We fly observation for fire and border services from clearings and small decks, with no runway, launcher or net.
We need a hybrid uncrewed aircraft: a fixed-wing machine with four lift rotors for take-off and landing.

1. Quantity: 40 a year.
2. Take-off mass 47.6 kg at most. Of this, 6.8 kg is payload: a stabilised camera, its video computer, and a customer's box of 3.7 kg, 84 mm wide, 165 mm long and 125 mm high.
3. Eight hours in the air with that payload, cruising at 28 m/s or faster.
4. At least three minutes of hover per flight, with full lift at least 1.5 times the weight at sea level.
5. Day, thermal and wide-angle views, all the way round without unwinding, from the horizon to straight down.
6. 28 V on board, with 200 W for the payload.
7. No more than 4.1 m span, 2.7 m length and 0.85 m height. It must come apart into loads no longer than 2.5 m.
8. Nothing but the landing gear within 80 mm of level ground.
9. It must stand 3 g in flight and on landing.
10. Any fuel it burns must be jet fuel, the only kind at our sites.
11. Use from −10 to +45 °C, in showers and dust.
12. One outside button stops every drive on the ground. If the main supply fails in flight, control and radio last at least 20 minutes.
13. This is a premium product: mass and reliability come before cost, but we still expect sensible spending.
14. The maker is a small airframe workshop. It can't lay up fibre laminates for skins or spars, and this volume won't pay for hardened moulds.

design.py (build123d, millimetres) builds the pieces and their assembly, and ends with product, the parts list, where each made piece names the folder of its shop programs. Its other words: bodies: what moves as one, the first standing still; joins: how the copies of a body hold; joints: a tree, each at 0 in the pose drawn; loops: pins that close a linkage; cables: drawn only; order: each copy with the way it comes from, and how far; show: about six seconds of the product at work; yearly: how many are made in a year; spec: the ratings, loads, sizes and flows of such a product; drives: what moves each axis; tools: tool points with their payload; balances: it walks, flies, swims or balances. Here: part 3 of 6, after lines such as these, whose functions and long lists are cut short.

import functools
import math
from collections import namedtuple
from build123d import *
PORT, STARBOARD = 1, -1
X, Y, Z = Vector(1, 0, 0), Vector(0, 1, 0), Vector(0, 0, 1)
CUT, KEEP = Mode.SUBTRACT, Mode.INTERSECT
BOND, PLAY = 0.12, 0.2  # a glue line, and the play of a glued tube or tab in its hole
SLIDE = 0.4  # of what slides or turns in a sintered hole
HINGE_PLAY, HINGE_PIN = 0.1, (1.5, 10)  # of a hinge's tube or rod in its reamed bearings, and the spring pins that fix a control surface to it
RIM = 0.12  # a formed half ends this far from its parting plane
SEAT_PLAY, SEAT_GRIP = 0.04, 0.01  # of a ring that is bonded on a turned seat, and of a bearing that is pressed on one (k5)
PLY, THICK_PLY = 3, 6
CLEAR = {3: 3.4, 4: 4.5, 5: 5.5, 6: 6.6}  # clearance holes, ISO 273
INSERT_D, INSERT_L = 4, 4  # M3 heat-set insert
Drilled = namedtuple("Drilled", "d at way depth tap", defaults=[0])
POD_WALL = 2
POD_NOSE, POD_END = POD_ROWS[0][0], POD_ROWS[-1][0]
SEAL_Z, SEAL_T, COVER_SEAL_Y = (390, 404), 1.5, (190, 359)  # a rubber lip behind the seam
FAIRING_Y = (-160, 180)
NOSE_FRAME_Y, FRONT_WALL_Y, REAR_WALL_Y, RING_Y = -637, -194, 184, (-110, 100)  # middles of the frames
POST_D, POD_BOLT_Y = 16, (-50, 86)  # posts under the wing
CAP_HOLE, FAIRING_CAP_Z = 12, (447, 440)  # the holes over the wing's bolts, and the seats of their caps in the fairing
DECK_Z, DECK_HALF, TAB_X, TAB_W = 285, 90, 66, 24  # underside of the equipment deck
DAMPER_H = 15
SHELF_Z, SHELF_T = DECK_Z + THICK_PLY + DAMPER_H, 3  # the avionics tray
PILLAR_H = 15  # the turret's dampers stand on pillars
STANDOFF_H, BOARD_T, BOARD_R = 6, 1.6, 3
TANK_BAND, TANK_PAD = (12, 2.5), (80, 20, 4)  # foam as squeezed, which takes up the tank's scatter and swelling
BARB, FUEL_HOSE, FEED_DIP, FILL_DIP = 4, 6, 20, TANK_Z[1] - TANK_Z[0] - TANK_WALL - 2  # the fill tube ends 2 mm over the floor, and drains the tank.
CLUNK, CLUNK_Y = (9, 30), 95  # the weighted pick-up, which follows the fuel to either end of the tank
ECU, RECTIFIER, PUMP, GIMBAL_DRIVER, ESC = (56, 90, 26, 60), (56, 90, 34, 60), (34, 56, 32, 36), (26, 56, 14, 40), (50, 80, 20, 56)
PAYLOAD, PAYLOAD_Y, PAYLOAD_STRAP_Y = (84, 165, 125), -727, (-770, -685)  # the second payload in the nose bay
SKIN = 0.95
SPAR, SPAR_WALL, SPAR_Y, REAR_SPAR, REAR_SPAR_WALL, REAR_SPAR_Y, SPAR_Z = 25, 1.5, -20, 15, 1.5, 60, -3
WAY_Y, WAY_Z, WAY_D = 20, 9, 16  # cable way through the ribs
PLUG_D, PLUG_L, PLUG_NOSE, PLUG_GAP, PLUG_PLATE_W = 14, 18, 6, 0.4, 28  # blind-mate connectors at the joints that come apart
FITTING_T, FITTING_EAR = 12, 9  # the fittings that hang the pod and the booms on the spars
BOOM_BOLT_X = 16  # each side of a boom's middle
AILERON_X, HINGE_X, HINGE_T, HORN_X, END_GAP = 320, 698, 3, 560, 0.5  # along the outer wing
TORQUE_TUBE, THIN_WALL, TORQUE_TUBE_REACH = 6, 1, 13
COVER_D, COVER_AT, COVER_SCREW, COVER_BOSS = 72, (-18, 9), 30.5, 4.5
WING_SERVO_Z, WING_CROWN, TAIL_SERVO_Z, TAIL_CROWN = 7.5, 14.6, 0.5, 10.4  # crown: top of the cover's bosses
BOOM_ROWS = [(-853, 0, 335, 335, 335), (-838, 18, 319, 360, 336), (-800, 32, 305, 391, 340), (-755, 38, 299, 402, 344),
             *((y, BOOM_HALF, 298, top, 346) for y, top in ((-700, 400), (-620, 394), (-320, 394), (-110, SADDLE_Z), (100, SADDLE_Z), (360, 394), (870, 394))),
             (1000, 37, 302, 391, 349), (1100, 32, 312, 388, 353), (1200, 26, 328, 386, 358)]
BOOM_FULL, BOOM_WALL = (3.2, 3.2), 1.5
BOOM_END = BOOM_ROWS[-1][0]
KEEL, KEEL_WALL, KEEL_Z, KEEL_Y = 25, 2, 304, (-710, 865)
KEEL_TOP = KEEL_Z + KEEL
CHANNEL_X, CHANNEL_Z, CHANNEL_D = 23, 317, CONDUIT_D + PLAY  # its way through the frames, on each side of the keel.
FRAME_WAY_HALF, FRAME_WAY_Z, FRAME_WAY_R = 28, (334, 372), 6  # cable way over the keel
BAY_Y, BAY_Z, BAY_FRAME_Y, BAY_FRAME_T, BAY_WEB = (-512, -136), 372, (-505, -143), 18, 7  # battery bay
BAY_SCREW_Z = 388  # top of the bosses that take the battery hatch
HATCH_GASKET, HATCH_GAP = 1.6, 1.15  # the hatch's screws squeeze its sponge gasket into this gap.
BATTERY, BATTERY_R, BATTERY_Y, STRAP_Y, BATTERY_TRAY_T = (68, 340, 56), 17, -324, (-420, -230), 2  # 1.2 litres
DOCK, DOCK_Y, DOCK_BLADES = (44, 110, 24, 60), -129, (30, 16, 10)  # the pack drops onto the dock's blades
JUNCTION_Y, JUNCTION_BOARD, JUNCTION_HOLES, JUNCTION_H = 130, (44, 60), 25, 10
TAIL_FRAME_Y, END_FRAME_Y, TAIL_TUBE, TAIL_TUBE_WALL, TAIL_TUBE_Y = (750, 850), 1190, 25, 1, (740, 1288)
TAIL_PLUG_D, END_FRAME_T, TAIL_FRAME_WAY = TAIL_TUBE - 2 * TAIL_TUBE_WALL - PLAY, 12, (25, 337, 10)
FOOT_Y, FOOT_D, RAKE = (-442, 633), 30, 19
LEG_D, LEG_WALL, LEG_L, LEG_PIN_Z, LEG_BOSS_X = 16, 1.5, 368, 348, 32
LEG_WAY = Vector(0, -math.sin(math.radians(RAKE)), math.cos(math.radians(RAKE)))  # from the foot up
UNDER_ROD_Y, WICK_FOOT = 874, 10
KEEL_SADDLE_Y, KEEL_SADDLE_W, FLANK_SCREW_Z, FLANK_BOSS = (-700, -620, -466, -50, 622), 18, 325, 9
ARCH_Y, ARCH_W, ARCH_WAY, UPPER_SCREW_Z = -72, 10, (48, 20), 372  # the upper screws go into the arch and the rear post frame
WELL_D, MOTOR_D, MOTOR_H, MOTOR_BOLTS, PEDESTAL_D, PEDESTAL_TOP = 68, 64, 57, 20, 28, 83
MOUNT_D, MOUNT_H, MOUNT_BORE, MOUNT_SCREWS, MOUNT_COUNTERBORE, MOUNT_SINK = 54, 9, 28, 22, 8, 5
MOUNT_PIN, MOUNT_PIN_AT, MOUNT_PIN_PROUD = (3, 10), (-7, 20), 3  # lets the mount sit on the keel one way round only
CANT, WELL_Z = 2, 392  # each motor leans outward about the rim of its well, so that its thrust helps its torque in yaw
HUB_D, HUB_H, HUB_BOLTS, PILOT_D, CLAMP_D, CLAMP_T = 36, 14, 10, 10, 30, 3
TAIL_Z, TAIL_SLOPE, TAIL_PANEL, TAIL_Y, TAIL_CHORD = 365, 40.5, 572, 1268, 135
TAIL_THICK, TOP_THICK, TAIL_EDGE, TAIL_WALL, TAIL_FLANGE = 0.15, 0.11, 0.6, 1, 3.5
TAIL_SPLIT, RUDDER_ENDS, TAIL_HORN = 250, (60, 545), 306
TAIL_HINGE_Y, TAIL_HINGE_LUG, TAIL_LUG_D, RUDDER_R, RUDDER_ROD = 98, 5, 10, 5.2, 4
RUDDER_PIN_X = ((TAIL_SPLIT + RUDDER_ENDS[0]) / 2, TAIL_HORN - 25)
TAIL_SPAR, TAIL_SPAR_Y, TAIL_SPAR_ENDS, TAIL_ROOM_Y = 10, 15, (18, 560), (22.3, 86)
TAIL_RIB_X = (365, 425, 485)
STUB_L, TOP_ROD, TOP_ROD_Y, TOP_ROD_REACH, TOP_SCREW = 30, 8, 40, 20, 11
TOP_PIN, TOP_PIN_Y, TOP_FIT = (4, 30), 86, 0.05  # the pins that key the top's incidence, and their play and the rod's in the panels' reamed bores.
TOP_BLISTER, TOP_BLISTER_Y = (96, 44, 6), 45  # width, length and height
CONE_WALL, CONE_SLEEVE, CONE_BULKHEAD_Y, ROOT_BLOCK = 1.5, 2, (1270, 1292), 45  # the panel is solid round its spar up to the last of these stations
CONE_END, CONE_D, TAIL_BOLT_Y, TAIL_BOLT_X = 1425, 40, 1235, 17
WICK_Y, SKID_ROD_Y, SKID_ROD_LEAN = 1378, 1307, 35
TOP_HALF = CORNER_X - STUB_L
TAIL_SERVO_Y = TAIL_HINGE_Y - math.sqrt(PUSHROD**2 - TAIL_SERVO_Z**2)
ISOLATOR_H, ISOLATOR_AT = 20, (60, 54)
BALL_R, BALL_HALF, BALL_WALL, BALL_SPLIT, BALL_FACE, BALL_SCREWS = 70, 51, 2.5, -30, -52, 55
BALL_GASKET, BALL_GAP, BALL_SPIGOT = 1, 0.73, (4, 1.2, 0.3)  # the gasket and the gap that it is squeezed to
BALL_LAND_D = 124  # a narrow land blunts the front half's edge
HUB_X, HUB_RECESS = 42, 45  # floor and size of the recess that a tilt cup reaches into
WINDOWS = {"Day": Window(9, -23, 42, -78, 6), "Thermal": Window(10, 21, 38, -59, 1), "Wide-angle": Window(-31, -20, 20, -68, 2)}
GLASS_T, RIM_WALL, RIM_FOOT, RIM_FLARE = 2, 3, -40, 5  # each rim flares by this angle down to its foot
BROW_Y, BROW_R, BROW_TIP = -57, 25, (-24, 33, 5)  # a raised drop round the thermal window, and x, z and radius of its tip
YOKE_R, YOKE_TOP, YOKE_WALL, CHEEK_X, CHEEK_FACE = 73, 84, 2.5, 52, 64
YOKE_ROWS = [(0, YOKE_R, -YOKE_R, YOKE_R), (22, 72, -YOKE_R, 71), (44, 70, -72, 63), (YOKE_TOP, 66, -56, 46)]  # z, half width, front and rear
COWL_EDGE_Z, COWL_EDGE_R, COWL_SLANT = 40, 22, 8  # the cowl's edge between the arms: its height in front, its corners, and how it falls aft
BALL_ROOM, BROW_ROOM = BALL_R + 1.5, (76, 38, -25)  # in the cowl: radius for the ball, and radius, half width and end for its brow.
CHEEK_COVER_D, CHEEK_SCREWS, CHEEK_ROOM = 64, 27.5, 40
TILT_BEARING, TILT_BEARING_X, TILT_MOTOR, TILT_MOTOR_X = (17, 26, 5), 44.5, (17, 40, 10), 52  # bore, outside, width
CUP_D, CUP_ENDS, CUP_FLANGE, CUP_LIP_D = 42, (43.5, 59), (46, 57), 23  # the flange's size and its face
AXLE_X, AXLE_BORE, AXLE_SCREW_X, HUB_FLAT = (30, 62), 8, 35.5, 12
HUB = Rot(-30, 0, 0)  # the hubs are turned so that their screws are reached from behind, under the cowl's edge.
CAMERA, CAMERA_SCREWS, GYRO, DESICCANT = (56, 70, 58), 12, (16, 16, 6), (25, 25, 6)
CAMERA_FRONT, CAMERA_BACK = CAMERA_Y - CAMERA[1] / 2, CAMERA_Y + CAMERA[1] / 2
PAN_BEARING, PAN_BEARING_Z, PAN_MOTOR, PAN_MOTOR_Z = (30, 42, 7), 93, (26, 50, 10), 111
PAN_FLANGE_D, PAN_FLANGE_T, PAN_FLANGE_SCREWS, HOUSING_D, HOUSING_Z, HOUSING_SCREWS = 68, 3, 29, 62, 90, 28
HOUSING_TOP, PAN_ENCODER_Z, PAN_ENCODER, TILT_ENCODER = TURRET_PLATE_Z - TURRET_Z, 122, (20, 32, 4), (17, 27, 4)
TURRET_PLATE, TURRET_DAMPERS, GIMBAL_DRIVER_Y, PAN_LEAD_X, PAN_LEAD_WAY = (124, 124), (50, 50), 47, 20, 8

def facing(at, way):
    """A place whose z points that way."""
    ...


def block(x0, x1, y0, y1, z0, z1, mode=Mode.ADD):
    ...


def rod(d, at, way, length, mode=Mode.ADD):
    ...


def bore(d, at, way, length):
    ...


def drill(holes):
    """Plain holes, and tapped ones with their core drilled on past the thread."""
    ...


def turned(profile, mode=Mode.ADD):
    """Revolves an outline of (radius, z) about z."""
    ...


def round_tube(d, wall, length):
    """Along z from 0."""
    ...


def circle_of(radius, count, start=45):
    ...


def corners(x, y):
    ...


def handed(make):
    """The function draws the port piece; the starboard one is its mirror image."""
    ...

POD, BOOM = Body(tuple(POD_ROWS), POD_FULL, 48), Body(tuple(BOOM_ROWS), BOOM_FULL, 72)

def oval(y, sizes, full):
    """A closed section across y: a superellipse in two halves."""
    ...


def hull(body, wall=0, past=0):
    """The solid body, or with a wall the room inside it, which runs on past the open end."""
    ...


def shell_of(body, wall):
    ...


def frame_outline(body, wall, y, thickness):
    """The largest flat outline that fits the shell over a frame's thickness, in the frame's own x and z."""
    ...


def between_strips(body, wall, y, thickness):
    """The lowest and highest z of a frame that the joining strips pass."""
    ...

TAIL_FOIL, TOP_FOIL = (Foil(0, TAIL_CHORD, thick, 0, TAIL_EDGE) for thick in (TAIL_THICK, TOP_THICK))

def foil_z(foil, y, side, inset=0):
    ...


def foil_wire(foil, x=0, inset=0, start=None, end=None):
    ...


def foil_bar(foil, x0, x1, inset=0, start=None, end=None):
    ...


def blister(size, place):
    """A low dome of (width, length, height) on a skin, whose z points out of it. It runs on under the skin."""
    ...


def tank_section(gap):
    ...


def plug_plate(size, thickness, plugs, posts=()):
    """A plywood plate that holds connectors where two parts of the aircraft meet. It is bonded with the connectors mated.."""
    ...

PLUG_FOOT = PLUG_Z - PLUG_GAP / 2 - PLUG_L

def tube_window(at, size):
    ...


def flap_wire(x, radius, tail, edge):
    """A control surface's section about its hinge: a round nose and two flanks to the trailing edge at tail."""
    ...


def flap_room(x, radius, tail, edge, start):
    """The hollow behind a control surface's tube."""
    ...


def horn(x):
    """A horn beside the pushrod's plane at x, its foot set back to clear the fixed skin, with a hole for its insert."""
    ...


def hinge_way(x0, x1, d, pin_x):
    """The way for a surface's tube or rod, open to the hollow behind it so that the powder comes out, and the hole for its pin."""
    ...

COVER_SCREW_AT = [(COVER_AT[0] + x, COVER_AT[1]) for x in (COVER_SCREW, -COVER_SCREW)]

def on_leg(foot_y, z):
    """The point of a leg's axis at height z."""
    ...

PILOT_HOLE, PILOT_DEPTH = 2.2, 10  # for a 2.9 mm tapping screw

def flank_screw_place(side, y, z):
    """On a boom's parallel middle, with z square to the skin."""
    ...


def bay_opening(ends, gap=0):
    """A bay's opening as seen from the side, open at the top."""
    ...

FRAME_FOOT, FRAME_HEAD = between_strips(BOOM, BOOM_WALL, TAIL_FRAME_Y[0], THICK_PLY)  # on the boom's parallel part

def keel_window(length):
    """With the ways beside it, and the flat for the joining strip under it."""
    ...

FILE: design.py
def frame_way():
    with BuildSketch(Plane.XZ, mode=Mode.PRIVATE) as outline:
        with Locations((0, sum(FRAME_WAY_Z) / 2)):
            RectangleRounded(2 * FRAME_WAY_HALF, FRAME_WAY_Z[1] - FRAME_WAY_Z[0], FRAME_WAY_R)
    return outline.sketch


def flank_pilots(y, z):
    """For the screws that hold the boom's halves to a frame."""
    return [Drilled(PILOT_HOLE, place.origin, -place.z_dir, PILOT_DEPTH) for place in (flank_screw_place(side, y, z) for side in (PORT, STARBOARD))]


POST_FRAME_OUTLINE = [(15, FRAME_FOOT), (23, 303.4), (29.5, 308.1), (34.3, 315.8), (36.8, 325.5), (37.3, 366), (36, 376), (28, PLUG_FOOT)]  # port side, from the bottom up
POST_FRAME_HOLES = [*(Drilled(6, (x, 0, PLUG_FOOT), -Z, PLUG_FOOT - FRAME_WAY_Z[1] + 5, PLUG_FOOT - FRAME_WAY_Z[1] + 3) for x in (BOOM_BOLT_X, -BOOM_BOLT_X)),
                    *flank_pilots(0, UPPER_SCREW_Z)]


def make_post_frame():
    """Bonded round the undrilled keel under a wing spar. Its two bolts stand side by side, and hold the boom against rolling.."""
    with BuildPart() as part:
        with BuildSketch(Plane.XZ):
            Polygon(*POST_FRAME_OUTLINE, *((-x, z) for x, z in POST_FRAME_OUTLINE[::-1]), align=None)
            tube_window((0, KEEL_Z + KEEL / 2), KEEL)
            with Locations((CHANNEL_X, CHANNEL_Z), (-CHANNEL_X, CHANNEL_Z)):
                Circle(CHANNEL_D / 2, mode=CUT)
        extrude(amount=FITTING_T / 2, both=True)
        extrude(frame_way(), FITTING_T, both=True, mode=CUT)
        drill(POST_FRAME_HOLES)
    return part.part


def make_bay_frame(y):
    """Ends a bay and seats its hatch. The battery dock passes through the one behind the battery.."""
    with BuildPart() as part:
        block(-50, 50, -BAY_WEB / 2, BAY_WEB / 2, 290, 430)
        block(-16, 16, -BAY_FRAME_T / 2, BAY_FRAME_T / 2, 290, KEEL_TOP + 3)
        block(-24, 24, -BAY_FRAME_T / 2, BAY_FRAME_T / 2, BAY_SCREW_Z - 12, BAY_SCREW_Z)
        add(Pos(0, -y, 0) * hull(BOOM, BOOM_WALL + BOND, 1), mode=KEEP)
        block(-6, 6, -10, 10, BAY_SCREW_Z, 440, CUT)
        keel_window(BAY_FRAME_T)
        extrude(frame_way(), BAY_FRAME_T, both=True, mode=CUT)
        if abs(y - DOCK_Y) < DOCK[1] / 2:
            block(-DOCK[0] / 2 - 0.5, DOCK[0] / 2 + 0.5, -10, 10, KEEL_TOP - 0.5, FRAME_WAY_Z[1] - FRAME_WAY_R, CUT)
        bore(INSERT_D, (0, 0, BAY_SCREW_Z), -Z, INSERT_L + 2)
    return part.part


def make_seat_arch():
    """Ties the boom's halves over the battery dock, ahead of the wing's posts.."""
    with BuildPart() as part:
        with BuildSketch(Plane.XZ):
            add(frame_outline(BOOM, BOOM_WALL, ARCH_Y, ARCH_W))
            with Locations((0, UPPER_SCREW_Z - 6)):
                Rectangle(100, between_strips(BOOM, BOOM_WALL, ARCH_Y, ARCH_W)[1] - UPPER_SCREW_Z + 6, align=(Align.CENTER, Align.MIN), mode=KEEP)
                RectangleRounded(2 * FRAME_WAY_HALF, *ARCH_WAY, mode=CUT)
        extrude(amount=ARCH_W / 2, both=True)
        drill(hole._replace(depth=PILOT_DEPTH + 3) for hole in flank_pilots(0, UPPER_SCREW_Z))  # right through, into the cable way
    return part.part


def make_keel_saddle():
    """Ties a flank of the boom to the keel, under the battery and the cables.."""
    with BuildPart() as part:
        with BuildSketch(Plane.XZ):
            add(frame_outline(BOOM, BOOM_WALL, KEEL_SADDLE_Y[0], KEEL_SADDLE_W))
        extrude(amount=KEEL_SADDLE_W / 2, both=True)
        block((KEEL + PLAY) / 2, 50, -10, 10, FRAME_FOOT, KEEL_TOP - PLAY, KEEP)
        bore(CHANNEL_D, (CHANNEL_X, -KEEL_SADDLE_W, CHANNEL_Z), Y, 2 * KEEL_SADDLE_W)
        drill(flank_pilots(0, FLANK_SCREW_Z)[:1])
    return part.part


LEG_FRAME_Y = [on_leg(y, KEEL_TOP).Y for y in FOOT_Y]


def make_leg_frame():
    """A frame round the keel with a raked socket for a leg and a boss for its pin.."""
    foot = FOOT_Y[1] - LEG_FRAME_Y[1]
    pin = on_leg(foot, LEG_PIN_Z)
    with BuildPart() as part:
        block(-50, 50, pin.Y - 2.5, pin.Y + 2.5, 290, FRAME_HEAD)
        rod(FLANK_BOSS, (-50, pin.Y, FLANK_SCREW_Z), X, 100)
        block(-16, 16, -16, 24, 290, KEEL_TOP + 4)
        rod(LEG_D + 9, on_leg(foot, KEEL_TOP - 5), LEG_WAY, 48)
        rod(12, pin - X * LEG_BOSS_X, X, 2 * LEG_BOSS_X)
        with BuildSketch(Plane.XZ):
            add(frame_outline(BOOM, BOOM_WALL, LEG_FRAME_Y[1], 48))
        extrude(amount=30, both=True, mode=KEEP)
        keel_window(30)
        bore(LEG_D + SLIDE, on_leg(foot, FOOT_D / 2), LEG_WAY, LEG_L)
        bore(CLEAR[4], pin - X * 40, X, 80)
        drill(flank_pilots(pin.Y, FLANK_SCREW_Z))
        for side in (PORT, STARBOARD):
            bore(13, pin + X * side * LEG_BOSS_X, X * side, 10)
    return part.part


def make_tail_frame():
    """Ties the tail tube to the keel.."""
    with BuildPart() as part:
        with BuildSketch(Plane.XZ):
            add(frame_outline(BOOM, BOOM_WALL, TAIL_FRAME_Y[0], THICK_PLY))
            with Locations((0, (FRAME_FOOT + FRAME_HEAD) / 2)):
                Rectangle(100, FRAME_HEAD - FRAME_FOOT, mode=KEEP)
            with Locations((0, TAIL_Z)):
                Circle((TAIL_TUBE + PLAY) / 2, mode=CUT)
            with Locations((0, KEEL_Z + KEEL / 2)):
                Rectangle(KEEL + PLAY, KEEL + PLAY, mode=CUT)
            with Locations(*[(side * TAIL_FRAME_WAY[0], TAIL_FRAME_WAY[1]) for side in (PORT, STARBOARD)]):
                Circle(TAIL_FRAME_WAY[2] / 2, mode=CUT)
        extrude(amount=THICK_PLY / 2, both=True)
    return part.part


def make_end_frame():
    """Closes the boom round the tail tube.."""
    with BuildPart() as part:
        block(-50, 50, END_FRAME_Y - END_FRAME_T / 2, END_FRAME_Y + END_FRAME_T / 2, 290, 400)
        add(hull(BOOM, BOOM_WALL + BOND, 1), mode=KEEP)
        bore(TAIL_TUBE + PLAY, (0, END_FRAME_Y - END_FRAME_T, TAIL_Z), Y, 2 * END_FRAME_T)
    return part.part


BOOM_POST_AT = [(x, y) for x in (BOOM_BOLT_X, -BOOM_BOLT_X) for y in (SPAR_Y, REAR_SPAR_Y)]


def make_boom_plug_plate():
    """It lies on the post frames, and keeps the four posts on their holes."""
    size = (2 * BOOM_BOLT_X + POST_D + 7, REAR_SPAR_Y - SPAR_Y + POST_D + 8)
    return plug_plate(size, THICK_PLY, [(0, 0)], [(x, y - WAY_Y) for x, y in BOOM_POST_AT])


TAIL_TUBE_L = TAIL_TUBE_Y[1] - TAIL_TUBE_Y[0]
TAIL_TUBE_HOLES = [Drilled(CLEAR[4], (TAIL_TUBE / 2, 0, TAIL_BOLT_Y - TAIL_TUBE_Y[0]), -X, TAIL_TUBE + 3)]


def make_tail_tube():
    """The spigot that the tail slides onto.."""
    with BuildPart() as part:
        add(round_tube(TAIL_TUBE, TAIL_TUBE_WALL, TAIL_TUBE_L))
        drill(TAIL_TUBE_HOLES)
    return part.part


BATTERY_TRAY_Y, STRAP_SLOT = (BATTERY_Y - BATTERY[1] / 2, DOCK_Y - DOCK[1] / 2 - 2), (46, 22)


def make_battery_tray():
    """The straps pass through its slots and over the keel, clear of the motor leads.."""
    with BuildPart() as part:
        with BuildSketch():
            with Locations((0, sum(BATTERY_TRAY_Y) / 2)):
                RectangleRounded(BATTERY[0], BATTERY_TRAY_Y[1] - BATTERY_TRAY_Y[0], 5)
            with Locations(*[(0, y) for y in STRAP_Y]):
                Rectangle(*STRAP_SLOT, mode=CUT)
        extrude(amount=BATTERY_TRAY_T)
    return part.part


LEG_HOLES = [Drilled(CLEAR[4], (LEG_D / 2, 0, (LEG_PIN_Z - FOOT_D / 2) / LEG_WAY.Z), -X, LEG_D + 3)]


def make_leg():
    with BuildPart() as part:
        add(round_tube(LEG_D, LEG_WALL, LEG_L))
        drill(LEG_HOLES)
    return part.part


MOUNT_FOOT, MOUNT_SHIFT = -1.5, (WELL_Z - KEEL_TOP) * math.tan(math.radians(CANT))
MOUNT_OUTSIDE = [(MOUNT_D / 2 - 0.5, MOUNT_H), (MOUNT_D / 2, MOUNT_H - 0.5), (MOUNT_D / 2, MOUNT_FOOT)]
MOUNT_INSIDE = [(MOUNT_BORE / 2 + 0.5, MOUNT_H), (MOUNT_BORE / 2, MOUNT_H - 0.5), (MOUNT_BORE / 2, MOUNT_FOOT)]
CANTED = Pos(-MOUNT_SHIFT, 0, 0) * Rot(0, CANT, 0)  # a mount on the keel's top, leaning toward +x


def make_motor_mount():
    """Centres the motor by its pilot. The face that lies on the keel is milled at the motor's cant.."""
    with BuildPart() as part:
        turned(MOUNT_OUTSIDE + MOUNT_INSIDE[::-1])
        for x, y in circle_of(MOTOR_BOLTS, 4):
            bore(CLEAR[4], (x, y, 0), Z, MOUNT_H)
            bore(MOUNT_COUNTERBORE, (x, y, MOUNT_FOOT), Z, MOUNT_SINK - MOUNT_FOOT)
        with Locations(CANTED.inverse()):
            block(-MOTOR_D, MOTOR_D, -MOTOR_D, MOTOR_D, -10, 0, CUT)
            for y in (MOUNT_SCREWS, -MOUNT_SCREWS):
                bore(5, (0, y, -1), Z, MOUNT_H + 2)
            bore(MOUNT_PIN[0], (*MOUNT_PIN_AT, -1), Z, MOUNT_H + 2)
    return part.part


def make_rotor_clamp():
    with BuildPart() as part:
        with BuildSketch():
            Circle(CLAMP_D / 2)
            Circle(3, mode=CUT)
            with Locations(*circle_of(HUB_BOLTS, 4)):
                Circle(CLEAR[3] / 2, mode=CUT)
        extrude(amount=CLAMP_T)
    return part.part


# ---------------------------------------------------------------- Tail

TAIL_PLACE = Pos(0, TAIL_Y, TAIL_Z) * Rot(0, TAIL_SLOPE, 0)  # a panel on its boom
RUDDER_BAY_Y = TAIL_HINGE_Y - RUDDER_R - 0.6
RUDDER_SIZES = (RUDDER_R, (TAIL_CHORD - TAIL_HINGE_Y, 0), TAIL_EDGE)
RUDDER_ROD_ENDS = (RUDDER_ENDS[0] - 12, TAIL_PANEL)
RUDDER_BORE = RUDDER_ROD + HINGE_PLAY
ROOT_BEARING = [Drilled(RUDDER_BORE, (TAIL_PLACE * Pos(-RUDDER_ENDS[0], TAIL_HINGE_Y, 0)).position, X.rotate(Axis.Y, TAIL_SLOPE), RUDDER_ENDS[0] - RUDDER_ROD_ENDS[0] + 3)]
PANEL_BEARINGS = [Drilled(RUDDER_BORE, (-TAIL_SPLIT, TAIL_HINGE_Y, 0), -X, TAIL_HINGE_LUG + 4),
                  Drilled(RUDDER_BORE, (-RUDDER_ENDS[1], TAIL_HINGE_Y, 0), -X, 45)]  # right through, so that the rod comes out at the corner
SKID_ROD_AT, SKID_ROD_WAY = Vector(0, SKID_ROD_Y, TAIL_Z), Vector(math.sin(math.radians(SKID_ROD_LEAN)), 0, -math.cos(math.radians(SKID_ROD_LEAN)))
TAIL_ROOM_END = RUDDER_BAY_Y - 1.5
CORNER = Pos(-TAIL_PANEL, 0, 0)
LEVEL = CORNER * Rot(0, -TAIL_SLOPE, 0)  # the stub that a panel ends in
TOP_SOCKETS = [Drilled(d + TOP_FIT, (LEVEL * Pos(-STUB_L, y, 0)).position, X.rotate(Axis.Y, -TAIL_SLOPE), reach + 3)
               for d, y, reach in ((TOP_ROD, TOP_ROD_Y, TOP_ROD_REACH), (TOP_PIN[0], TOP_PIN_Y, TOP_PIN[1] / 2))]


def sleeve(d, y, x0, x1):
    """Leaves a wall round a tube or rod in a room of the tail, with a web to both skins."""
    rod(d + PLAY + 2 * TAIL_WALL, (x0, y, 0), X, x1 - x0, CUT)
    block(x0, x1, y - TAIL_WALL, y + TAIL_WALL, -12, 12, CUT)


def spar_way_and_rudder_bay():
    bore(TAIL_SPAR + PLAY, (0.5 - TAIL_SPAR_ENDS[0], TAIL_SPAR_Y, 0), -X, TAIL_SPAR_ENDS[1] - TAIL_SPAR_ENDS[0] + 1)
    block(-RUDDER_ENDS[1], -RUDDER_ENDS[0], RUDDER_BAY_Y, RUDDER_BAY_Y + 60, -20, 20, CUT)


def tail_cone(wall=0, start=BOOM_END + 0.5, end=CONE_END):
    """From the boom's last section to a round end."""
    sections = []
    for y in (start, end):
        t = (y - BOOM_END) / (CONE_END - BOOM_END)
        half, bottom, top, mid = (a + (b - a) * t for a, b in zip(BOOM_ROWS[-1][1:], (CONE_D / 2, TAIL_Z - CONE_D / 2, TAIL_Z + CONE_D / 2, TAIL_Z)))
        n = BOOM_FULL[0] + (2.2 - BOOM_FULL[0]) * t
        sections.append(oval(y, (half - wall, bottom + wall, top - wall, mid), (n, n)))
    return Solid.make_loft(sections, ruled=True)


@functools.cache
def tail_root():
    with BuildPart() as room:
        add(foil_bar(TAIL_FOIL, -4, -TAIL_SPLIT - 1, TAIL_WALL, end=TAIL_ROOM_END))
        block(-TAIL_TUBE / 2 - CONE_SLEEVE - 1, 0, 0, TAIL_TUBE_Y[1] + PLUG_L - TAIL_Y, -12, 12, CUT)
        sleeve(TAIL_SPAR, TAIL_SPAR_Y, -TAIL_SPLIT - 2, 0)
        block(-ROOT_BLOCK, 0, 0, CONE_BULKHEAD_Y[1] - TAIL_Y, -12, 12, CUT)
    with BuildPart() as part:
        add(tail_cone())
        with BuildPart(mode=CUT):  # hollow, but for the sleeve on the tail tube, the bolt's bosses and a bulkhead under the spar
            add(tail_cone(CONE_WALL, BOOM_END + 3.5, CONE_END - CONE_WALL))
            bore(TAIL_TUBE + SLIDE + 2 * CONE_SLEEVE, (0, BOOM_END, TAIL_Z), Y, TAIL_TUBE_Y[1] + PLUG_L - BOOM_END)
            bore(15, (-40, TAIL_BOLT_Y, TAIL_Z), X, 80)
            block(-40, 40, *CONE_BULKHEAD_Y, TAIL_Z - TAIL_TUBE / 2, 400, CUT)
        with Locations(TAIL_PLACE):
            add(foil_bar(TAIL_FOIL, -8, BOND / 2 - TAIL_SPLIT))
            add(room.part, mode=CUT)
            spar_way_and_rudder_bay()
        bore(8, (0, BOOM_END, TAIL_Z - 25), Y, 5)  # lets the powder out
        drill(ROOT_BEARING)
        bore(TAIL_TUBE + SLIDE, (0, BOOM_END, TAIL_Z), Y, TAIL_TUBE_Y[1] + 1 - BOOM_END)
        bore(TAIL_PLUG_D + PLAY, (0, TAIL_TUBE_Y[1], TAIL_Z), Y, PLUG_L + 1)
        with Locations(facing((0, BOOM_END + 0.5, TAIL_Z), Y)):
            Cone((TAIL_TUBE + SLIDE) / 2 + 1, (TAIL_TUBE + SLIDE) / 2, 1, align=(Align.CENTER, Align.CENTER, Align.MIN), mode=CUT)
        bore(CLEAR[4], (-40, TAIL_BOLT_Y, TAIL_Z), X, 80)
        for side in (PORT, STARBOARD):
            bore(11.5, (side * TAIL_BOLT_X, TAIL_BOLT_Y, TAIL_Z), X * side, 15)
        bore(WICK_FOOT + 0.1, (5, WICK_Y, TAIL_Z + CONE_D / 2 - 3), Z, 10)
        bore(8, (0, CONE_END - 5, TAIL_Z), Y, 6)  # drain
    return part.part

def make_tail_root(side):
    """The boom's end cone with the lower part of a sloping panel."""
    with BuildPart() as part:
        add(tail_root())
        if side == PORT:
            with BuildPart():
                rod(11, SKID_ROD_AT + SKID_ROD_WAY * 20, SKID_ROD_WAY, 20)
                add(tail_cone(CONE_WALL / 2), mode=KEEP)
            bore(7.1, SKID_ROD_AT + SKID_ROD_WAY * 20, SKID_ROD_WAY, 20)
        else:
            mirror(about=Plane.YZ, mode=Mode.REPLACE)
    return part.part


@handed
def make_tail_panel():
    """The upper part of a sloping panel, with the servo's pocket, the middle hinge and the corner to the top piece."""
    half_turn = TAIL_SLOPE / 2
    mitre = TAIL_FOIL._replace(thick=TAIL_THICK / math.cos(math.radians(half_turn)), edge=TAIL_EDGE / math.cos(math.radians(half_turn)))
    pad_top, pocket = TAIL_SERVO_Z + TAIL_CROWN - COVER_BOSS, (COVER_AT[0] - TAIL_HORN, TAIL_SERVO_Y + COVER_AT[1], 0)

    def body(first, last, inset=0, end=None):
        sections = [foil_wire(TAIL_FOIL, -first, inset, end=end), CORNER * Rot(0, -half_turn, 0) * foil_wire(mitre, 0, inset, end=end), LEVEL * foil_wire(TOP_FOIL, -last, inset, end=end)]
        return Solid.make_loft(sections, ruled=True)

    with BuildPart() as part:
        add(body(TAIL_SPLIT + BOND / 2, STUB_L))
        with BuildPart(mode=CUT):  # hollow, but for the spar's sleeve, the ribs and the blocks that take the top's rod and pin
            add(body(TAIL_SPLIT - 1, STUB_L - TAIL_FLANGE, TAIL_WALL, TAIL_ROOM_END))
            sleeve(TAIL_SPAR, TAIL_SPAR_Y, -TAIL_PANEL - 6, 0)
            for x in (TAIL_SPLIT - 1, *TAIL_RIB_X):
                block(-x - TAIL_FLANGE, -x, TAIL_SPAR_Y, TAIL_HINGE_Y, -12, 12, CUT)
            with Locations(LEVEL):
                for y, half in ((TOP_ROD_Y, TOP_ROD), (TOP_PIN_Y, TOP_PIN[0] + 2)):
                    block(-STUB_L, 0, y - half, y + half, -15, 15, CUT)
        spar_way_and_rudder_bay()
        with BuildPart():  # the skin is thicker round the servo's pocket
            add(foil_bar(TAIL_FOIL, -TAIL_SPLIT - 1, -TAIL_RIB_X[0] - 1, TAIL_WALL / 2, TAIL_ROOM_Y[0] - 1, TAIL_ROOM_Y[1] + 1).split(Plane.XY.offset(3)))
            bore(COVER_D + 1.5, pocket, Z, 20)
        add(foil_bar(TAIL_FOIL, 1 - TAIL_SPLIT, -TAIL_RIB_X[-1] - 2 * TAIL_FLANGE, TAIL_FLANGE, *TAIL_ROOM_Y), mode=CUT)
        block(-TAIL_SPLIT - BOND / 2, -TAIL_SPLIT - TAIL_HINGE_LUG, RUDDER_BAY_Y - 1, TAIL_HINGE_Y, -TAIL_LUG_D / 2, TAIL_LUG_D / 2)
        rod(TAIL_LUG_D, (-TAIL_SPLIT - BOND / 2, TAIL_HINGE_Y, 0), -X, TAIL_HINGE_LUG - BOND / 2)
        drill(PANEL_BEARINGS + TOP_SOCKETS)
        with BuildPart(mode=CUT):
            rod(COVER_D + 0.5, pocket, Z, 20)
            add(foil_bar(TAIL_FOIL, -TAIL_HORN - 80, -TAIL_HORN + 40, TAIL_WALL + 0.1, end=TAIL_HINGE_Y), mode=CUT)
        for x, y in COVER_SCREW_AT:
            rod(9, (x - TAIL_HORN, y + TAIL_SERVO_Y, pad_top), -Z, pad_top + 9)
            rod(15, (x - TAIL_HORN, y + TAIL_SERVO_Y, -9.5), Z, 2)
            bore(INSERT_D, (x - TAIL_HORN, y + TAIL_SERVO_Y, pad_top), -Z, INSERT_L + 2)
        with Locations(LEVEL):
            bore(CLEAR[3], (TOP_SCREW - STUB_L, TOP_ROD_Y, 0), Z, 15)
            bore(6.5, (TOP_SCREW - STUB_L, TOP_ROD_Y, 6.5), Z, 10)
    return part.part


def rudder_half(start, end, with_horn):
    with BuildPart() as part:
        extrude(Face(flap_wire(-start, *RUDDER_SIZES)), end - start, dir=-X)
        if with_horn:
            horn(-TAIL_HORN)
        extrude(Face(flap_room(-start, *RUDDER_SIZES, RUDDER_ROD / 2 + 1.5)), end - start, dir=-X, mode=CUT)
        hinge_way(-end, -start, RUDDER_ROD, -RUDDER_PIN_X[1] if with_horn else 0)
    return part.part


LOWER_RUDDER_L = TAIL_SPLIT - RUDDER_ENDS[0] - 2 * END_GAP


def make_lower_ruddervator():
    return rudder_half(-LOWER_RUDDER_L / 2, LOWER_RUDDER_L / 2, False)


@handed
def make_upper_ruddervator():
    return rudder_half(TAIL_SPLIT + TAIL_HINGE_LUG + END_GAP, RUDDER_ENDS[1] - 2 * END_GAP, True)


RUDDER_ROD_L, TAIL_SPAR_L = RUDDER_ROD_ENDS[1] - RUDDER_ROD_ENDS[0], TAIL_SPAR_ENDS[1] - TAIL_SPAR_ENDS[0]
RUDDER_ROD_HOLES = [Drilled(HINGE_PIN[0], (0, RUDDER_ROD / 2, x - RUDDER_ROD_ENDS[0]), -Y, RUDDER_ROD + 2) for x in RUDDER_PIN_X]


def make_ruddervator_rod():
    """Hinge pin and backbone of a ruddervator.."""
    with BuildPart() as part:
        rod(RUDDER_ROD, (0, 0, 0), Z, RUDDER_ROD_L)
        drill(RUDDER_ROD_HOLES)
    return part.part


def make_tail_spar():
    return round_tube(TAIL_SPAR, THIN_WALL, TAIL_SPAR_L)


def make_tail_top():
    """Its rod and the pins behind it are bonded in with both panels fitted."""
    with BuildPart() as part:
        add(foil_bar(TOP_FOIL, BOND - TOP_HALF, TOP_HALF - BOND))
        add(blister(TOP_BLISTER, Plane((0, TOP_BLISTER_Y, foil_z(TOP_FOIL, TOP_BLISTER_Y, 1, 1)), x_dir=X, z_dir=Z)))
        with BuildPart(mode=CUT):
            add(foil_bar(TOP_FOIL, -TOP_HALF, TOP_HALF, TAIL_WALL, end=TAIL_CHORD - 15))
            sleeve(TOP_ROD, TOP_ROD_Y, -TOP_HALF, TOP_HALF)
            block(-TOP_HALF, TOP_HALF, TOP_PIN_Y - TAIL_WALL / 2, TOP_PIN_Y + TAIL_WALL / 2, -12, 12, CUT)
            for side in (PORT, STARBOARD):
                block(side * (TOP_HALF - TOP_PIN[1] / 2 - 3), side * TOP_HALF, TOP_PIN_Y - TOP_PIN[0], TOP_PIN_Y + TOP_PIN[0], -12, 12, CUT)
        bore(TOP_ROD + PLAY, (-TOP_HALF, TOP_ROD_Y, 0), X, 2 * TOP_HALF)
        for side in (PORT, STARBOARD):
            bore(TOP_PIN[0] + PLAY, (side * TOP_HALF, TOP_PIN_Y, 0), X * -side, TOP_PIN[1] / 2)
    return part.part


TOP_ROD_HALF = TOP_HALF + TOP_ROD_REACH
TOP_ROD_HOLES = [Drilled(3, (side * (TOP_HALF + TOP_SCREW), 0, TOP_ROD / 2), -Z, TOP_ROD + 3, TOP_ROD + 1.5) for side in (PORT, STARBOARD)]


def make_top_rod():
    """Pins the top piece to both panels.."""
    with BuildPart() as part:
        rod(TOP_ROD, (-TOP_ROD_HALF, 0, 0), X, 2 * TOP_ROD_HALF)
        drill(TOP_ROD_HOLES)
    return part.part


# ---------------------------------------------------------------- Turret

CHEEK_SCREW_AT = circle_of(CHEEK_SCREWS, 6, 0)


def cowl(wall=0):
    """The yoke above the tilt axis, which leans forward. With a wall, the room inside it."""
    with BuildPart() as part:
        for z, half, front, rear in YOKE_ROWS:
            with BuildSketch(Plane.XY.offset(z)):
                with Locations((0, (front + rear) / 2)):
                    Ellipse(half - wall, (rear - front) / 2 - wall)
        loft()
    return part.part


def make_turret_yoke():
    """A cowl with a slanting edge, which runs down into two round-ended arms. They hold the cups of the tilt bearings."""
    with BuildPart() as part:
        Sphere(YOKE_R, arc_size2=0, align=(Align.CENTER, Align.CENTER, Align.MAX))
        add(cowl())
        with BuildSketch(Plane.XZ.offset(YOKE_R + 5)):
            with Locations((0, COWL_EDGE_Z)):
                RectangleRounded(2 * CHEEK_X, 3 * YOKE_R, COWL_EDGE_R, align=(Align.CENTER, Align.MAX))
        extrude(amount=3 * YOKE_R, dir=(0, 1, -math.tan(math.radians(COWL_SLANT))), mode=CUT)
        for radius, half, end in ((BALL_ROOM, CHEEK_X, 80), BROW_ROOM):
            with BuildPart(mode=CUT):
                Sphere(radius, rotation=(0, 90, 0))
                block(-half, half, -80, end, -80, 80, KEEP)
        with BuildPart(mode=CUT):  # hollow from above, round a boss for the pan shaft's flange
            add(cowl(YOKE_WALL))
            block(-80, 80, -80, 80, 0, CHEEK_COVER_D / 2 + 4, CUT)
            block(-CHEEK_X - YOKE_WALL, CHEEK_X + YOKE_WALL, -80, 80, 0, 62, CUT)
            with BuildPart(mode=CUT):
                Sphere(BROW_ROOM[0] + YOKE_WALL, rotation=(0, 90, 0))
                block(-CHEEK_X, CHEEK_X, -80, 80, 0, 80, KEEP)
            bore(PAN_FLANGE_D + 2, (0, 0, 0), Z, YOKE_TOP)
        block(-50, 50, -5, 5, BALL_ROOM + 2, YOKE_TOP, CUT)  # cable way
        for side in (PORT, STARBOARD):
            way = X * side
            bore(CHEEK_COVER_D + 0.6, way * CHEEK_FACE, way, 12)
            bore(CUP_D + 2 * BOND, way * CUP_ENDS[0], way, 25)
            bore(CUP_FLANGE[0] + SLIDE, way * CUP_FLANGE[1], way, 12)
            block(side * CUP_FLANGE[1], side * CHEEK_FACE, -4, 4, 15, 40, CUT)  # cable way
            for y, z in CHEEK_SCREW_AT:
                bore(INSERT_D, (side * CHEEK_FACE, y, z), -way, INSERT_L + 2)
        for x, y in circle_of(PAN_FLANGE_SCREWS, 4):
            bore(INSERT_D, (x, y, YOKE_TOP), -Z, INSERT_L + 3)
    return part.part


CUP_STATOR_R, CUP_BEARING_R = ((d + SEAT_PLAY) / 2 for d in (TILT_MOTOR[1], TILT_BEARING[1]))
CUP_OUTSIDE = [(CUP_D / 2 - 0.5, CUP_ENDS[0]), (CUP_D / 2, CUP_ENDS[0] + 0.5), (CUP_D / 2, CUP_FLANGE[1]), (CUP_FLANGE[0] / 2, CUP_FLANGE[1]), (CUP_FLANGE[0] / 2, CUP_ENDS[1])]
CUP_INSIDE = [(CUP_STATOR_R + 0.3, CUP_ENDS[1]), (CUP_STATOR_R, CUP_ENDS[1] - 0.3), (CUP_STATOR_R, TILT_MOTOR_X), (CUP_BEARING_R + 0.5, TILT_MOTOR_X),
              (CUP_BEARING_R, TILT_MOTOR_X - 0.5), (CUP_BEARING_R, TILT_BEARING_X), (CUP_LIP_D / 2, TILT_BEARING_X)]


def make_tilt_cup():
    """Seats a tilt bearing, and the motor's stator or the encoder's reader. It reaches through the yoke's arm into the ball's flank, and stops on its flange.."""
    with BuildPart() as part:
        turned([*CUP_OUTSIDE, *CUP_INSIDE, (CUP_LIP_D / 2, CUP_ENDS[0])])
    return part.part


def make_cheek_cover():
    """Fills up the round of the yoke's arm."""
    with BuildPart() as part:
        with Locations((0, 0, -CHEEK_FACE)):
            Sphere(YOKE_R)
        rod(CHEEK_COVER_D, (0, 0, 0), Z, YOKE_R, KEEP)
        with BuildPart(mode=CUT):
            with Locations((0, 0, -CHEEK_FACE)):
                Sphere(YOKE_R - 1.6)
            rod(CHEEK_ROOM, (0, 0, 0), Z, YOKE_R, KEEP)
        for x, y in CHEEK_SCREW_AT:
            bore(CLEAR[3], (x, y, 0), Z, 10)
            bore(6.2, (x, y, 2), Z, 10)
    return part.part


def ball(inset=0):
    with BuildPart() as part:
        Sphere(BALL_R - inset, rotation=(0, 90, 0))
        block(inset - BALL_HALF, BALL_HALF - inset, BALL_FACE + inset, 80, -80, 80, KEEP)
    return part.part


def ball_shell(y0, y1, bosses, raised=()):
    """A slice of the hollow ball with what is raised on it, and a boss from y to y at top and bottom for the screws that close it."""
    with BuildPart() as part:
        add([ball(), *raised])
        with BuildPart(mode=CUT):
            add(ball(BALL_WALL))
            for z in (BALL_SCREWS, -BALL_SCREWS):
                block(-5, 5, *bosses, math.copysign(BALL_SCREWS - 5, z), 1.5 * z, CUT)
        block(-50, 50, y0, y1, -80, 80, KEEP)
    return part.part


def make_ball_back():
    with BuildPart() as part:
        add(ball_shell(BALL_SPLIT, 80, (BALL_SPLIT - 1, BALL_SPLIT + 10)))
        with BuildPart():  # the spigot that centres the front, and its foot
            length, wall, play = BALL_SPIGOT
            add(ball(BALL_WALL + play))
            block(-50, 50, BALL_SPLIT - length, BALL_SPLIT, -80, 80, KEEP)
            block(-5 - play, 5 + play, -80, 80, -80, 80, CUT)
            with BuildPart():
                add(ball(BALL_WALL / 2))
                block(-50, 50, BALL_SPLIT, BALL_SPLIT + 2, -80, 80, KEEP)
            add(ball(BALL_WALL + play + wall), mode=CUT)
        with BuildPart():  # the camera's seat
            block(-10, 10, CAMERA_BACK, 80, -CAMERA_SCREWS - 7, CAMERA_SCREWS + 7)
            add(ball(1), mode=KEEP)
        for side in (PORT, STARBOARD):
            rod(HUB_RECESS + 2 * BALL_WALL, (side * (HUB_X - BALL_WALL), 0, 0), X * side, BALL_HALF - HUB_X + 1)
            bore(HUB_RECESS, (side * HUB_X, 0, 0), X * side, BALL_HALF)
            hub = HUB * Pos(side * AXLE_SCREW_X, 0, 0)
            with Locations(hub):
                Box(2 * (AXLE_SCREW_X - AXLE_X[0]), 2 * HUB_FLAT, 2 * HUB_FLAT)
            bore(TILT_BEARING[0] + SLIDE, (side * AXLE_X[0], 0, 0), X * side, 15)
            screw_way = Plane(hub).y_dir
            bore(CLEAR[3], hub.position, screw_way, HUB_FLAT)
            bore(6.5, hub.position + screw_way * HUB_FLAT, screw_way, BALL_R)
            bore(CLEAR[3], (0, CAMERA_BACK, side * CAMERA_SCREWS), Y, 5)
            bore(6.5, (0, CAMERA_BACK + 5, side * CAMERA_SCREWS), Y, 40)
            bore(INSERT_D, (0, BALL_SPLIT, side * BALL_SCREWS), Y, INSERT_L + 2)
    return part.part


def window_seat(window):
    return Vector(window.x, window.rim + window.sunk + GLASS_T, window.z)


def lens_rims():
    """A flared rim stands round each window, and the thermal one's on a brow that slants up to a tip."""
    with BuildPart() as part:
        with BuildSketch(Plane.XZ.offset(-RIM_FOOT)):
            for x, z, radius in ((WINDOWS["Thermal"].x, WINDOWS["Thermal"].z, BROW_R), BROW_TIP):
                with Locations((x, z)):
                    Circle(radius)
            make_hull()
        extrude(amount=RIM_FOOT - BROW_Y)
        fillet(part.edges().group_by(Axis.Y)[0], 2)
        for x, z, d, rim, _ in WINDOWS.values():
            with Locations(facing((x, RIM_FOOT, z), -Y)):
                Cone(d / 2 + RIM_WALL + (RIM_FOOT - rim) * math.tan(math.radians(RIM_FLARE)), d / 2 + RIM_WALL, RIM_FOOT - rim, align=(Align.CENTER, Align.CENTER, Align.MIN))
    return part.part


def make_ball_front():
    """The face, with a standing rim and a rebate for each window."""
    with BuildPart() as part:
        add(ball_shell(-80, BALL_SPLIT, (-50, BALL_SPLIT + 1), [lens_rims()]))
        rod(BALL_LAND_D, (0, 0, 0), -Y, 2 * BALL_R, KEEP)
        with BuildPart(mode=CUT):  # the gasket's room; the bosses stop the screws
            block(-50, 50, BALL_SPLIT - BALL_GAP, BALL_SPLIT, -80, 80)
            block(-5, 5, -80, 80, -BALL_SCREWS - 4, BALL_SCREWS + 4, CUT)
        for window in WINDOWS.values():
            bore(window.d + 0.2, window_seat(window), -Y, 30)
            bore(window.d - 4, window_seat(window), Y, RIM_FOOT - window_seat(window).Y)
        for z in (BALL_SCREWS, -BALL_SCREWS):
            bore(CLEAR[3], (0, BALL_SPLIT, z), -Y, 4)
            bore(6.5, (0, BALL_SPLIT - 4, z), -Y, 30)
    return part.part


AXLE_R, AXLE_SEAT_R, COLLAR_X = (TILT_BEARING[0] + SEAT_GRIP) / 2, (TILT_MOTOR[0] - SEAT_PLAY) / 2, TILT_BEARING_X + TILT_BEARING[2]
AXLE_OUTSIDE = [(AXLE_R - 0.5, AXLE_X[0]), (AXLE_R, AXLE_X[0] + 0.5), (AXLE_R, COLLAR_X), (AXLE_R + 1.25, COLLAR_X),
                (AXLE_R + 1.25, TILT_MOTOR_X), (AXLE_SEAT_R, TILT_MOTOR_X), (AXLE_SEAT_R, AXLE_X[1] - 0.5), (AXLE_SEAT_R - 0.5, AXLE_X[1])]
AXLE_HOLES = [Drilled(3, (0, AXLE_R, AXLE_SCREW_X), -Y, 8, 6.5)]


def make_tilt_axle():
    """Hollow for the camera's lead."""
    with BuildPart() as part:
        turned([*AXLE_OUTSIDE, (AXLE_BORE / 2, AXLE_X[1]), (AXLE_BORE / 2, AXLE_X[0])])
        drill(AXLE_HOLES)
    return part.part


CIRCLIP_Z, CIRCLIP_GROOVE = PAN_BEARING_Z + 2 * PAN_BEARING[2], (28.6, 1.6)  # DIN 471, 30 x 1.5
SHAFT_TOP, SLIP_BORE, SLIP_ROOM, SLIP_ROOM_Z = PAN_ENCODER_Z + 5, 8.1, 14, 110
ENCODER_SEAT_R, ROTOR_SEAT_R = ((d - SEAT_PLAY) / 2 for d in (PAN_ENCODER[0], PAN_MOTOR[0]))
JOURNAL_R = (PAN_BEARING[0] + SEAT_GRIP) / 2
PAN_SHAFT_OUTSIDE = [(ENCODER_SEAT_R - 0.5, SHAFT_TOP), (ENCODER_SEAT_R, SHAFT_TOP - 0.5), (ENCODER_SEAT_R, PAN_ENCODER_Z), (ROTOR_SEAT_R - 0.5, PAN_ENCODER_Z), (ROTOR_SEAT_R, PAN_ENCODER_Z - 0.5),
                     (ROTOR_SEAT_R, PAN_MOTOR_Z), (JOURNAL_R - 0.5, PAN_MOTOR_Z), (JOURNAL_R, PAN_MOTOR_Z - 0.5), (JOURNAL_R, PAN_BEARING_Z),
                     (16.5, PAN_BEARING_Z), (16.5, YOKE_TOP + PAN_FLANGE_T), (PAN_FLANGE_D / 2, YOKE_TOP + PAN_FLANGE_T), (PAN_FLANGE_D / 2, YOKE_TOP)]
PAN_SHAFT_HOLES = [Drilled(CLEAR[3], (x, y, YOKE_TOP), Z, PAN_FLANGE_T + 2) for x, y in circle_of(PAN_FLANGE_SCREWS, 4)]


def make_pan_shaft():
    """Seats for two bearings, the motor's rotor and the encoder ring, round a bore for the slip ring.."""
    with BuildPart() as part:
        turned([*PAN_SHAFT_OUTSIDE, (SLIP_BORE / 2, YOKE_TOP), (SLIP_BORE / 2, SLIP_ROOM_Z), (SLIP_ROOM / 2, SLIP_ROOM_Z), (SLIP_ROOM / 2, SHAFT_TOP)])
        turned([(r, CIRCLIP_Z + z) for r, z in ((CIRCLIP_GROOVE[0] / 2, 0), (16, 0), (16, CIRCLIP_GROOVE[1]), (CIRCLIP_GROOVE[0] / 2, CIRCLIP_GROOVE[1]))], CUT)
        drill(PAN_SHAFT_HOLES)
    return part.part


HOUSING_OUTSIDE = [(HOUSING_D / 2 - 0.5, HOUSING_TOP), (HOUSING_D / 2, HOUSING_TOP - 0.5), (HOUSING_D / 2, HOUSING_Z)]
STATOR_SEAT_R, BEARING_SEAT_R = ((d + SEAT_PLAY) / 2 for d in (PAN_MOTOR[1], PAN_BEARING[1]))
HOUSING_INSIDE = [(STATOR_SEAT_R + 0.5, HOUSING_TOP), (STATOR_SEAT_R, HOUSING_TOP - 0.5), (STATOR_SEAT_R, PAN_MOTOR_Z), (BEARING_SEAT_R + 0.5, PAN_MOTOR_Z),
                  (BEARING_SEAT_R, PAN_MOTOR_Z - 0.5), (BEARING_SEAT_R, PAN_BEARING_Z), (19.5, PAN_BEARING_Z), (19.5, HOUSING_Z)]
HOUSING_HOLES = [Drilled(3, (x, y, HOUSING_TOP), -Z, 11, 8) for x, y in circle_of(HOUSING_SCREWS, 4)]


def make_pan_housing():
    with BuildPart() as part:
        turned(HOUSING_OUTSIDE + HOUSING_INSIDE[::-1])
        drill(HOUSING_HOLES)
    return part.part


SLIP_D, SLIP_EARS, SLIP_SCREWS = 12.4, 28, [(10, 0), (-10, 0)]
GIMBAL_DRIVER_SCREWS = [(x, GIMBAL_DRIVER_Y) for x in (GIMBAL_DRIVER[3] / 2, -GIMBAL_DRIVER[3] / 2)]
TURRET_PLATE_HOLES = [Drilled(3, (x, y, SHELF_T), -Z, 7, 6) for x, y in SLIP_SCREWS]


def make_turret_plate():
    """The damped plate that the turret hangs from. After a quarter turn the slip ring's ears pass its slot, and the turret comes off downward.."""
    with BuildPart() as part:
        with BuildSketch():
            RectangleRounded(*TURRET_PLATE, 12)
            SlotOverall(SLIP_EARS + 1, SLIP_D + 0.4, rotation=90, mode=CUT)
            for d, places in ((CLEAR[3], circle_of(HOUSING_SCREWS, 4)), (CLEAR[4], GIMBAL_DRIVER_SCREWS + corners(*TURRET_DAMPERS)),
                              (PAN_LEAD_WAY, [(PAN_LEAD_X, 0), (-PAN_LEAD_X, 0)])):
                with Locations(*places):
                    Circle(d / 2, mode=CUT)
        extrude(amount=SHELF_T)
        drill(TURRET_PLATE_HOLES)
    return part.part


# ---------------------------------------------------------------- Bought parts

CAP_HEADS = {3: (5.5, 3, 2.5), 4: (7, 4, 3), 5: (8.5, 5, 4), 6: (10, 6, 5)}  # ISO 4762: head, its height, key
BUTTON_HEADS = {3: (5.7, 1.65, 2), 4: (7.6, 2.2, 2.5), 5: (9.5, 2.75, 3), 6: (10.5, 3.3, 4)}  # ISO 7380
DAMPER, ISOLATOR = (DAMPER_H, 4, 10), (ISOLATOR_H, 6, 18)  # rubber buffers: size, thread and length of the studs
LOCK_NUTS = {4: (7, 3.2, 5), 6: (10, 5.2, 7)}  # ISO 10511: across flats, height of the hexagon, whole height


def hexagon(flats, z, height, mode=Mode.ADD):
    with BuildSketch(Plane.XY.offset(z)) as outline:
        RegularPolygon(flats / 2, 6, major_radius=False)
    extrude(outline.sketch, height, mode=mode)


@functools.cache
def make_screw(name):
    """A cap or button head screw by its name; the head bears on z = 0."""
    d, length = map(int, name.split(" M")[1].split("x"))
    button = name.startswith("ISO7380")
    head, high, key = (BUTTON_HEADS if button else CAP_HEADS)[d]
    crown = [(head / 2, 0.15 * high), (0.43 * head, 0.5 * high), (0.3 * head, high)] if button else [(head / 2, 0.9 * high), (0.45 * head, high)]
    with BuildPart() as part:
        turned([(0, -length), (0.38 * d, -length), (d / 2, 0.12 * d - length), (d / 2, 0), (head / 2, 0), *crown, (0, high)])
        hexagon(key, 0.45 * high, high, CUT)
    return part.part


def make_tapping_screw(d, head, high, length=6.5):
    with BuildPart() as part:
        turned([(0, -length), (0.1 * d, -length), (d / 2, 0.8 * d - length), (d / 2, 0), (head / 2, 0), (head / 2, 0.6 * high), (head / 3, high), (0, high)])
        block(-d / 2, d / 2, -0.25, 0.25, high / 2, high, CUT)
        block(-0.25, 0.25, -d / 2, d / 2, high / 2, high, CUT)
    return part.part


def make_shoulder_screw():
    """Its shoulder spans the pushrod's eye; the thread starts at z = 0."""
    with BuildPart() as part:
        turned([(0, -4), (1.2, -4), (1.5, -3.7), (1.5, 0), (2, 0), (2, 4), (3.5, 4), (3.5, 6.7), (3.2, 7), (0, 7)])
        hexagon(2, 5, 3, CUT)
    return part.part


def make_lock_nut(d):
    flats, low, high = LOCK_NUTS[d]
    with BuildPart() as part:
        hexagon(flats, 0, low)
        rod(0.94 * flats, (0, 0, 0), Z, high)
        Hole(d / 2)
    return part.part


def make_plain_nut():
    """ISO 4032, M4."""
    with BuildPart() as part:
        hexagon(LOCK_NUTS[4][0], 0, LOCK_NUTS[4][1])
        Hole(2)
    return part.part


def make_bonded_stud():
    with BuildPart() as part:
        rod(14, (0, 0, 0), -Z, 1)
        rod(4, (0, 0, 0), Z, 16)
    return part.part


def make_insert():
    with BuildPart() as part:
        rod(INSERT_D, (0, 0, 0), -Z, INSERT_L)
        Hole(1.5)
    return part.part


def make_standoff():
    with BuildPart() as part:
        hexagon(5.5, 0, STANDOFF_H)
        rod(3, (0, 0, 0), -Z, 4)
        bore(3, (0, 0, STANDOFF_H), -Z, 5)
    return part.part


def make_pillar():
    with BuildPart() as part:
        hexagon(10, 0, PILLAR_H)
        rod(4, (0, 0, 0), -Z, DAMPER[2])
        bore(4, (0, 0, PILLAR_H), -Z, DAMPER[2] + 2)
    return part.part


def make_spacer():
    with BuildPart() as part:
        hexagon(5.5, 0, JUNCTION_H)
        Hole(1.5)
    return part.part


def make_dowel(d, length):
    with BuildPart() as part:
        rod(d, (0, 0, 0), Z, length)
        chamfer(part.edges().filter_by(GeomType.CIRCLE), d / 10)
    return part.part


def make_bolt_cap():
    """Its rim lies on z = 0, and its lip snaps under the skin."""
    r = CAP_HOLE / 2
    with BuildPart() as part:
        turned([(0, 1.2), (r - 1, 1.1), (r + 1.7, 0.3), (r + 1.7, 0), (r, 0), (r, -SKIN), (r + 0.5, -SKIN - 0.1), (r - 0.4, -2.3), (r - 1.4, -2.3), (r - 1.4, 0), (0, 0)])
    return part.part


def make_buffer(size, thread, stud):
    """A rubber mount that stands on z = 0, with a stud at each end."""
    with BuildPart() as part:
        rod(size, (0, 0, 0), Z, size)
        rod(thread, (0, 0, -stud), Z, size + 2 * stud)
    return part.part


def make_unit(size):
    """A finned case with a socket at each end and two tapped holes underneath."""
    width, length, height, span = size
    with BuildPart() as part:
        Box(width, length, height, align=(Align.CENTER, Align.CENTER, Align.MIN))
        fillet(part.edges().filter_by(Axis.Z), 3)
        with Locations((0, 0, height)):
            with GridLocations(7, 0, int(width / 7) - 1, 1):
                Box(3.5, length, 5, mode=CUT)
        for y in (length / 2, -length / 2):
            block(-width / 2 + 6, width / 2 - 6, y - 1.5, y + 1.5, 3, height - 5, CUT)
        for y in (span / 2, -span / 2):
            bore(4, (0, y, 0), Z, 8)
    return part.part


def make_pack(size, radius=7):
    """A battery or a payload that is strapped down."""
    with BuildPart() as part:
        Box(*size, align=(Align.CENTER, Align.CENTER, Align.MIN))
        fillet(part.edges().filter_by(Axis.Y).group_by(Axis.Z)[-1], radius)
    return part.part


BATTERY_Z = KEEL_TOP + 0.1 + BATTERY_TRAY_T

def dock_body(gap=0, mode=Mode.ADD):
    """The dock's case and the shroud of its blades, which stands at its front end."""
    blades = 14 - DOCK[1] / 2
    block(-DOCK[0] / 2 - gap, DOCK[0] / 2 + gap, -DOCK[1] / 2 - gap, DOCK[1] / 2, 0, DOCK[2] + gap, mode)
    block(-DOCK_BLADES[0] / 2 - gap, DOCK_BLADES[0] / 2 + gap, blades - DOCK_BLADES[1] / 2 - gap, blades + DOCK_BLADES[1] / 2 + gap, DOCK[2], DOCK[2] + DOCK_BLADES[2] + gap, mode)


def make_battery_dock():
    with BuildPart() as part:
        dock_body()
        chamfer(part.edges().group_by(Axis.Z)[-1], 2)
        for y in (DOCK[3] / 2, -DOCK[3] / 2):
            bore(4, (0, y, 0), Z, 8)
    return part.part


def make_lift_battery():
    """Its socket lies in a step under its rear end, so that it lifts straight out."""
    with BuildPart() as part:
        add(make_pack(BATTERY, BATTERY_R))
        with Locations((0, DOCK_Y - BATTERY_Y, KEEL_TOP - BATTERY_Z)):
            dock_body(0.3, CUT)
    return part.part


def strap(port_side, radius=7):
    """A band round a pack and what it lies on, through points of (x, z) from the bottom up."""
    with BuildSketch() as inside:
        Polygon(*port_side, *((-x, z) for x, z in port_side[::-1]), align=None)
        fillet(inside.vertices().group_by(Axis.Y)[-1], radius)
    with BuildPart() as part:
        with BuildSketch(Plane.XZ):
            add(inside.sketch)
            offset(amount=1)
            add(inside.sketch, mode=CUT)
        extrude(amount=10, both=True)
    return part.part


def make_battery_strap():
    low = BATTERY_Z - BATTERY_TRAY_T
    return strap([(KEEL / 2 + 1, low + 1), (STRAP_SLOT[0] / 2 - 2, low), (BATTERY[0] / 2, low), (BATTERY[0] / 2, BATTERY_Z + BATTERY[2])], BATTERY_R)


def make_payload_strap():
    return strap([(PAYLOAD[0] / 2, DECK_Z), (PAYLOAD[0] / 2, DECK_Z + THICK_PLY + PAYLOAD[2])])


def seal(y0, y1):
    """A strip that is stuck inside the pod's rim and stands up behind a cover."""
    with BuildPart() as part:
        add(hull(POD, POD_WALL + 0.05, 1))
        block(RIM, 150, y0, y1, *SEAL_Z, KEEP)
        add(hull(POD, POD_WALL + SEAL_T, 1), mode=CUT)
    return part.part


@handed
def make_nose_seal():
    return seal(POD_NOSE, NOSE_FRAME_Y - BOND)


@handed
def make_hatch_seal():
    return seal(NOSE_FRAME_Y + BOND, FAIRING_Y[0] - 2)


@handed
def make_cover_seal():
    return seal(*COVER_SEAL_Y)


def make_hatch_gasket(ends):
    """Stuck all round a boom hatch's edge."""
    with BuildPart() as part:
        extrude(bay_opening(ends, HATCH_GAP - HATCH_GASKET), 60, both=True)
        extrude(bay_opening(ends, HATCH_GAP), 60, both=True, mode=CUT)
        add(shell_of(BOOM, BOOM_WALL), mode=KEEP)
    return part.part


def make_ball_gasket():
    with BuildPart() as part:
        add(ball())
        add(ball(BALL_WALL), mode=CUT)
        block(-50, 50, BALL_SPLIT - BALL_GASKET, BALL_SPLIT, -80, 80, KEEP)
    return part.part


def make_tank_band():
    with BuildPart() as part:
        with BuildSketch(Plane.XZ):
            add(tank_section(TANK_BAND[1]))
            add(tank_section(0), mode=CUT)
        extrude(amount=TANK_BAND[0] / 2, both=True)
    return part.part


def make_block(size):
    with BuildPart() as part:
        Box(*size, align=(Align.CENTER, Align.CENTER, Align.MIN))
    return part.part


def make_clunk():
    """A weighted filter with its barb at z = 0."""
    with BuildPart() as part:
        turned([(0, 0), (BARB / 2, 0), (BARB / 2, 6), (CLUNK[0] / 2, 8), (CLUNK[0] / 2, CLUNK[1] - 2), (2.5, CLUNK[1]), (0, CLUNK[1])])
    return part.part
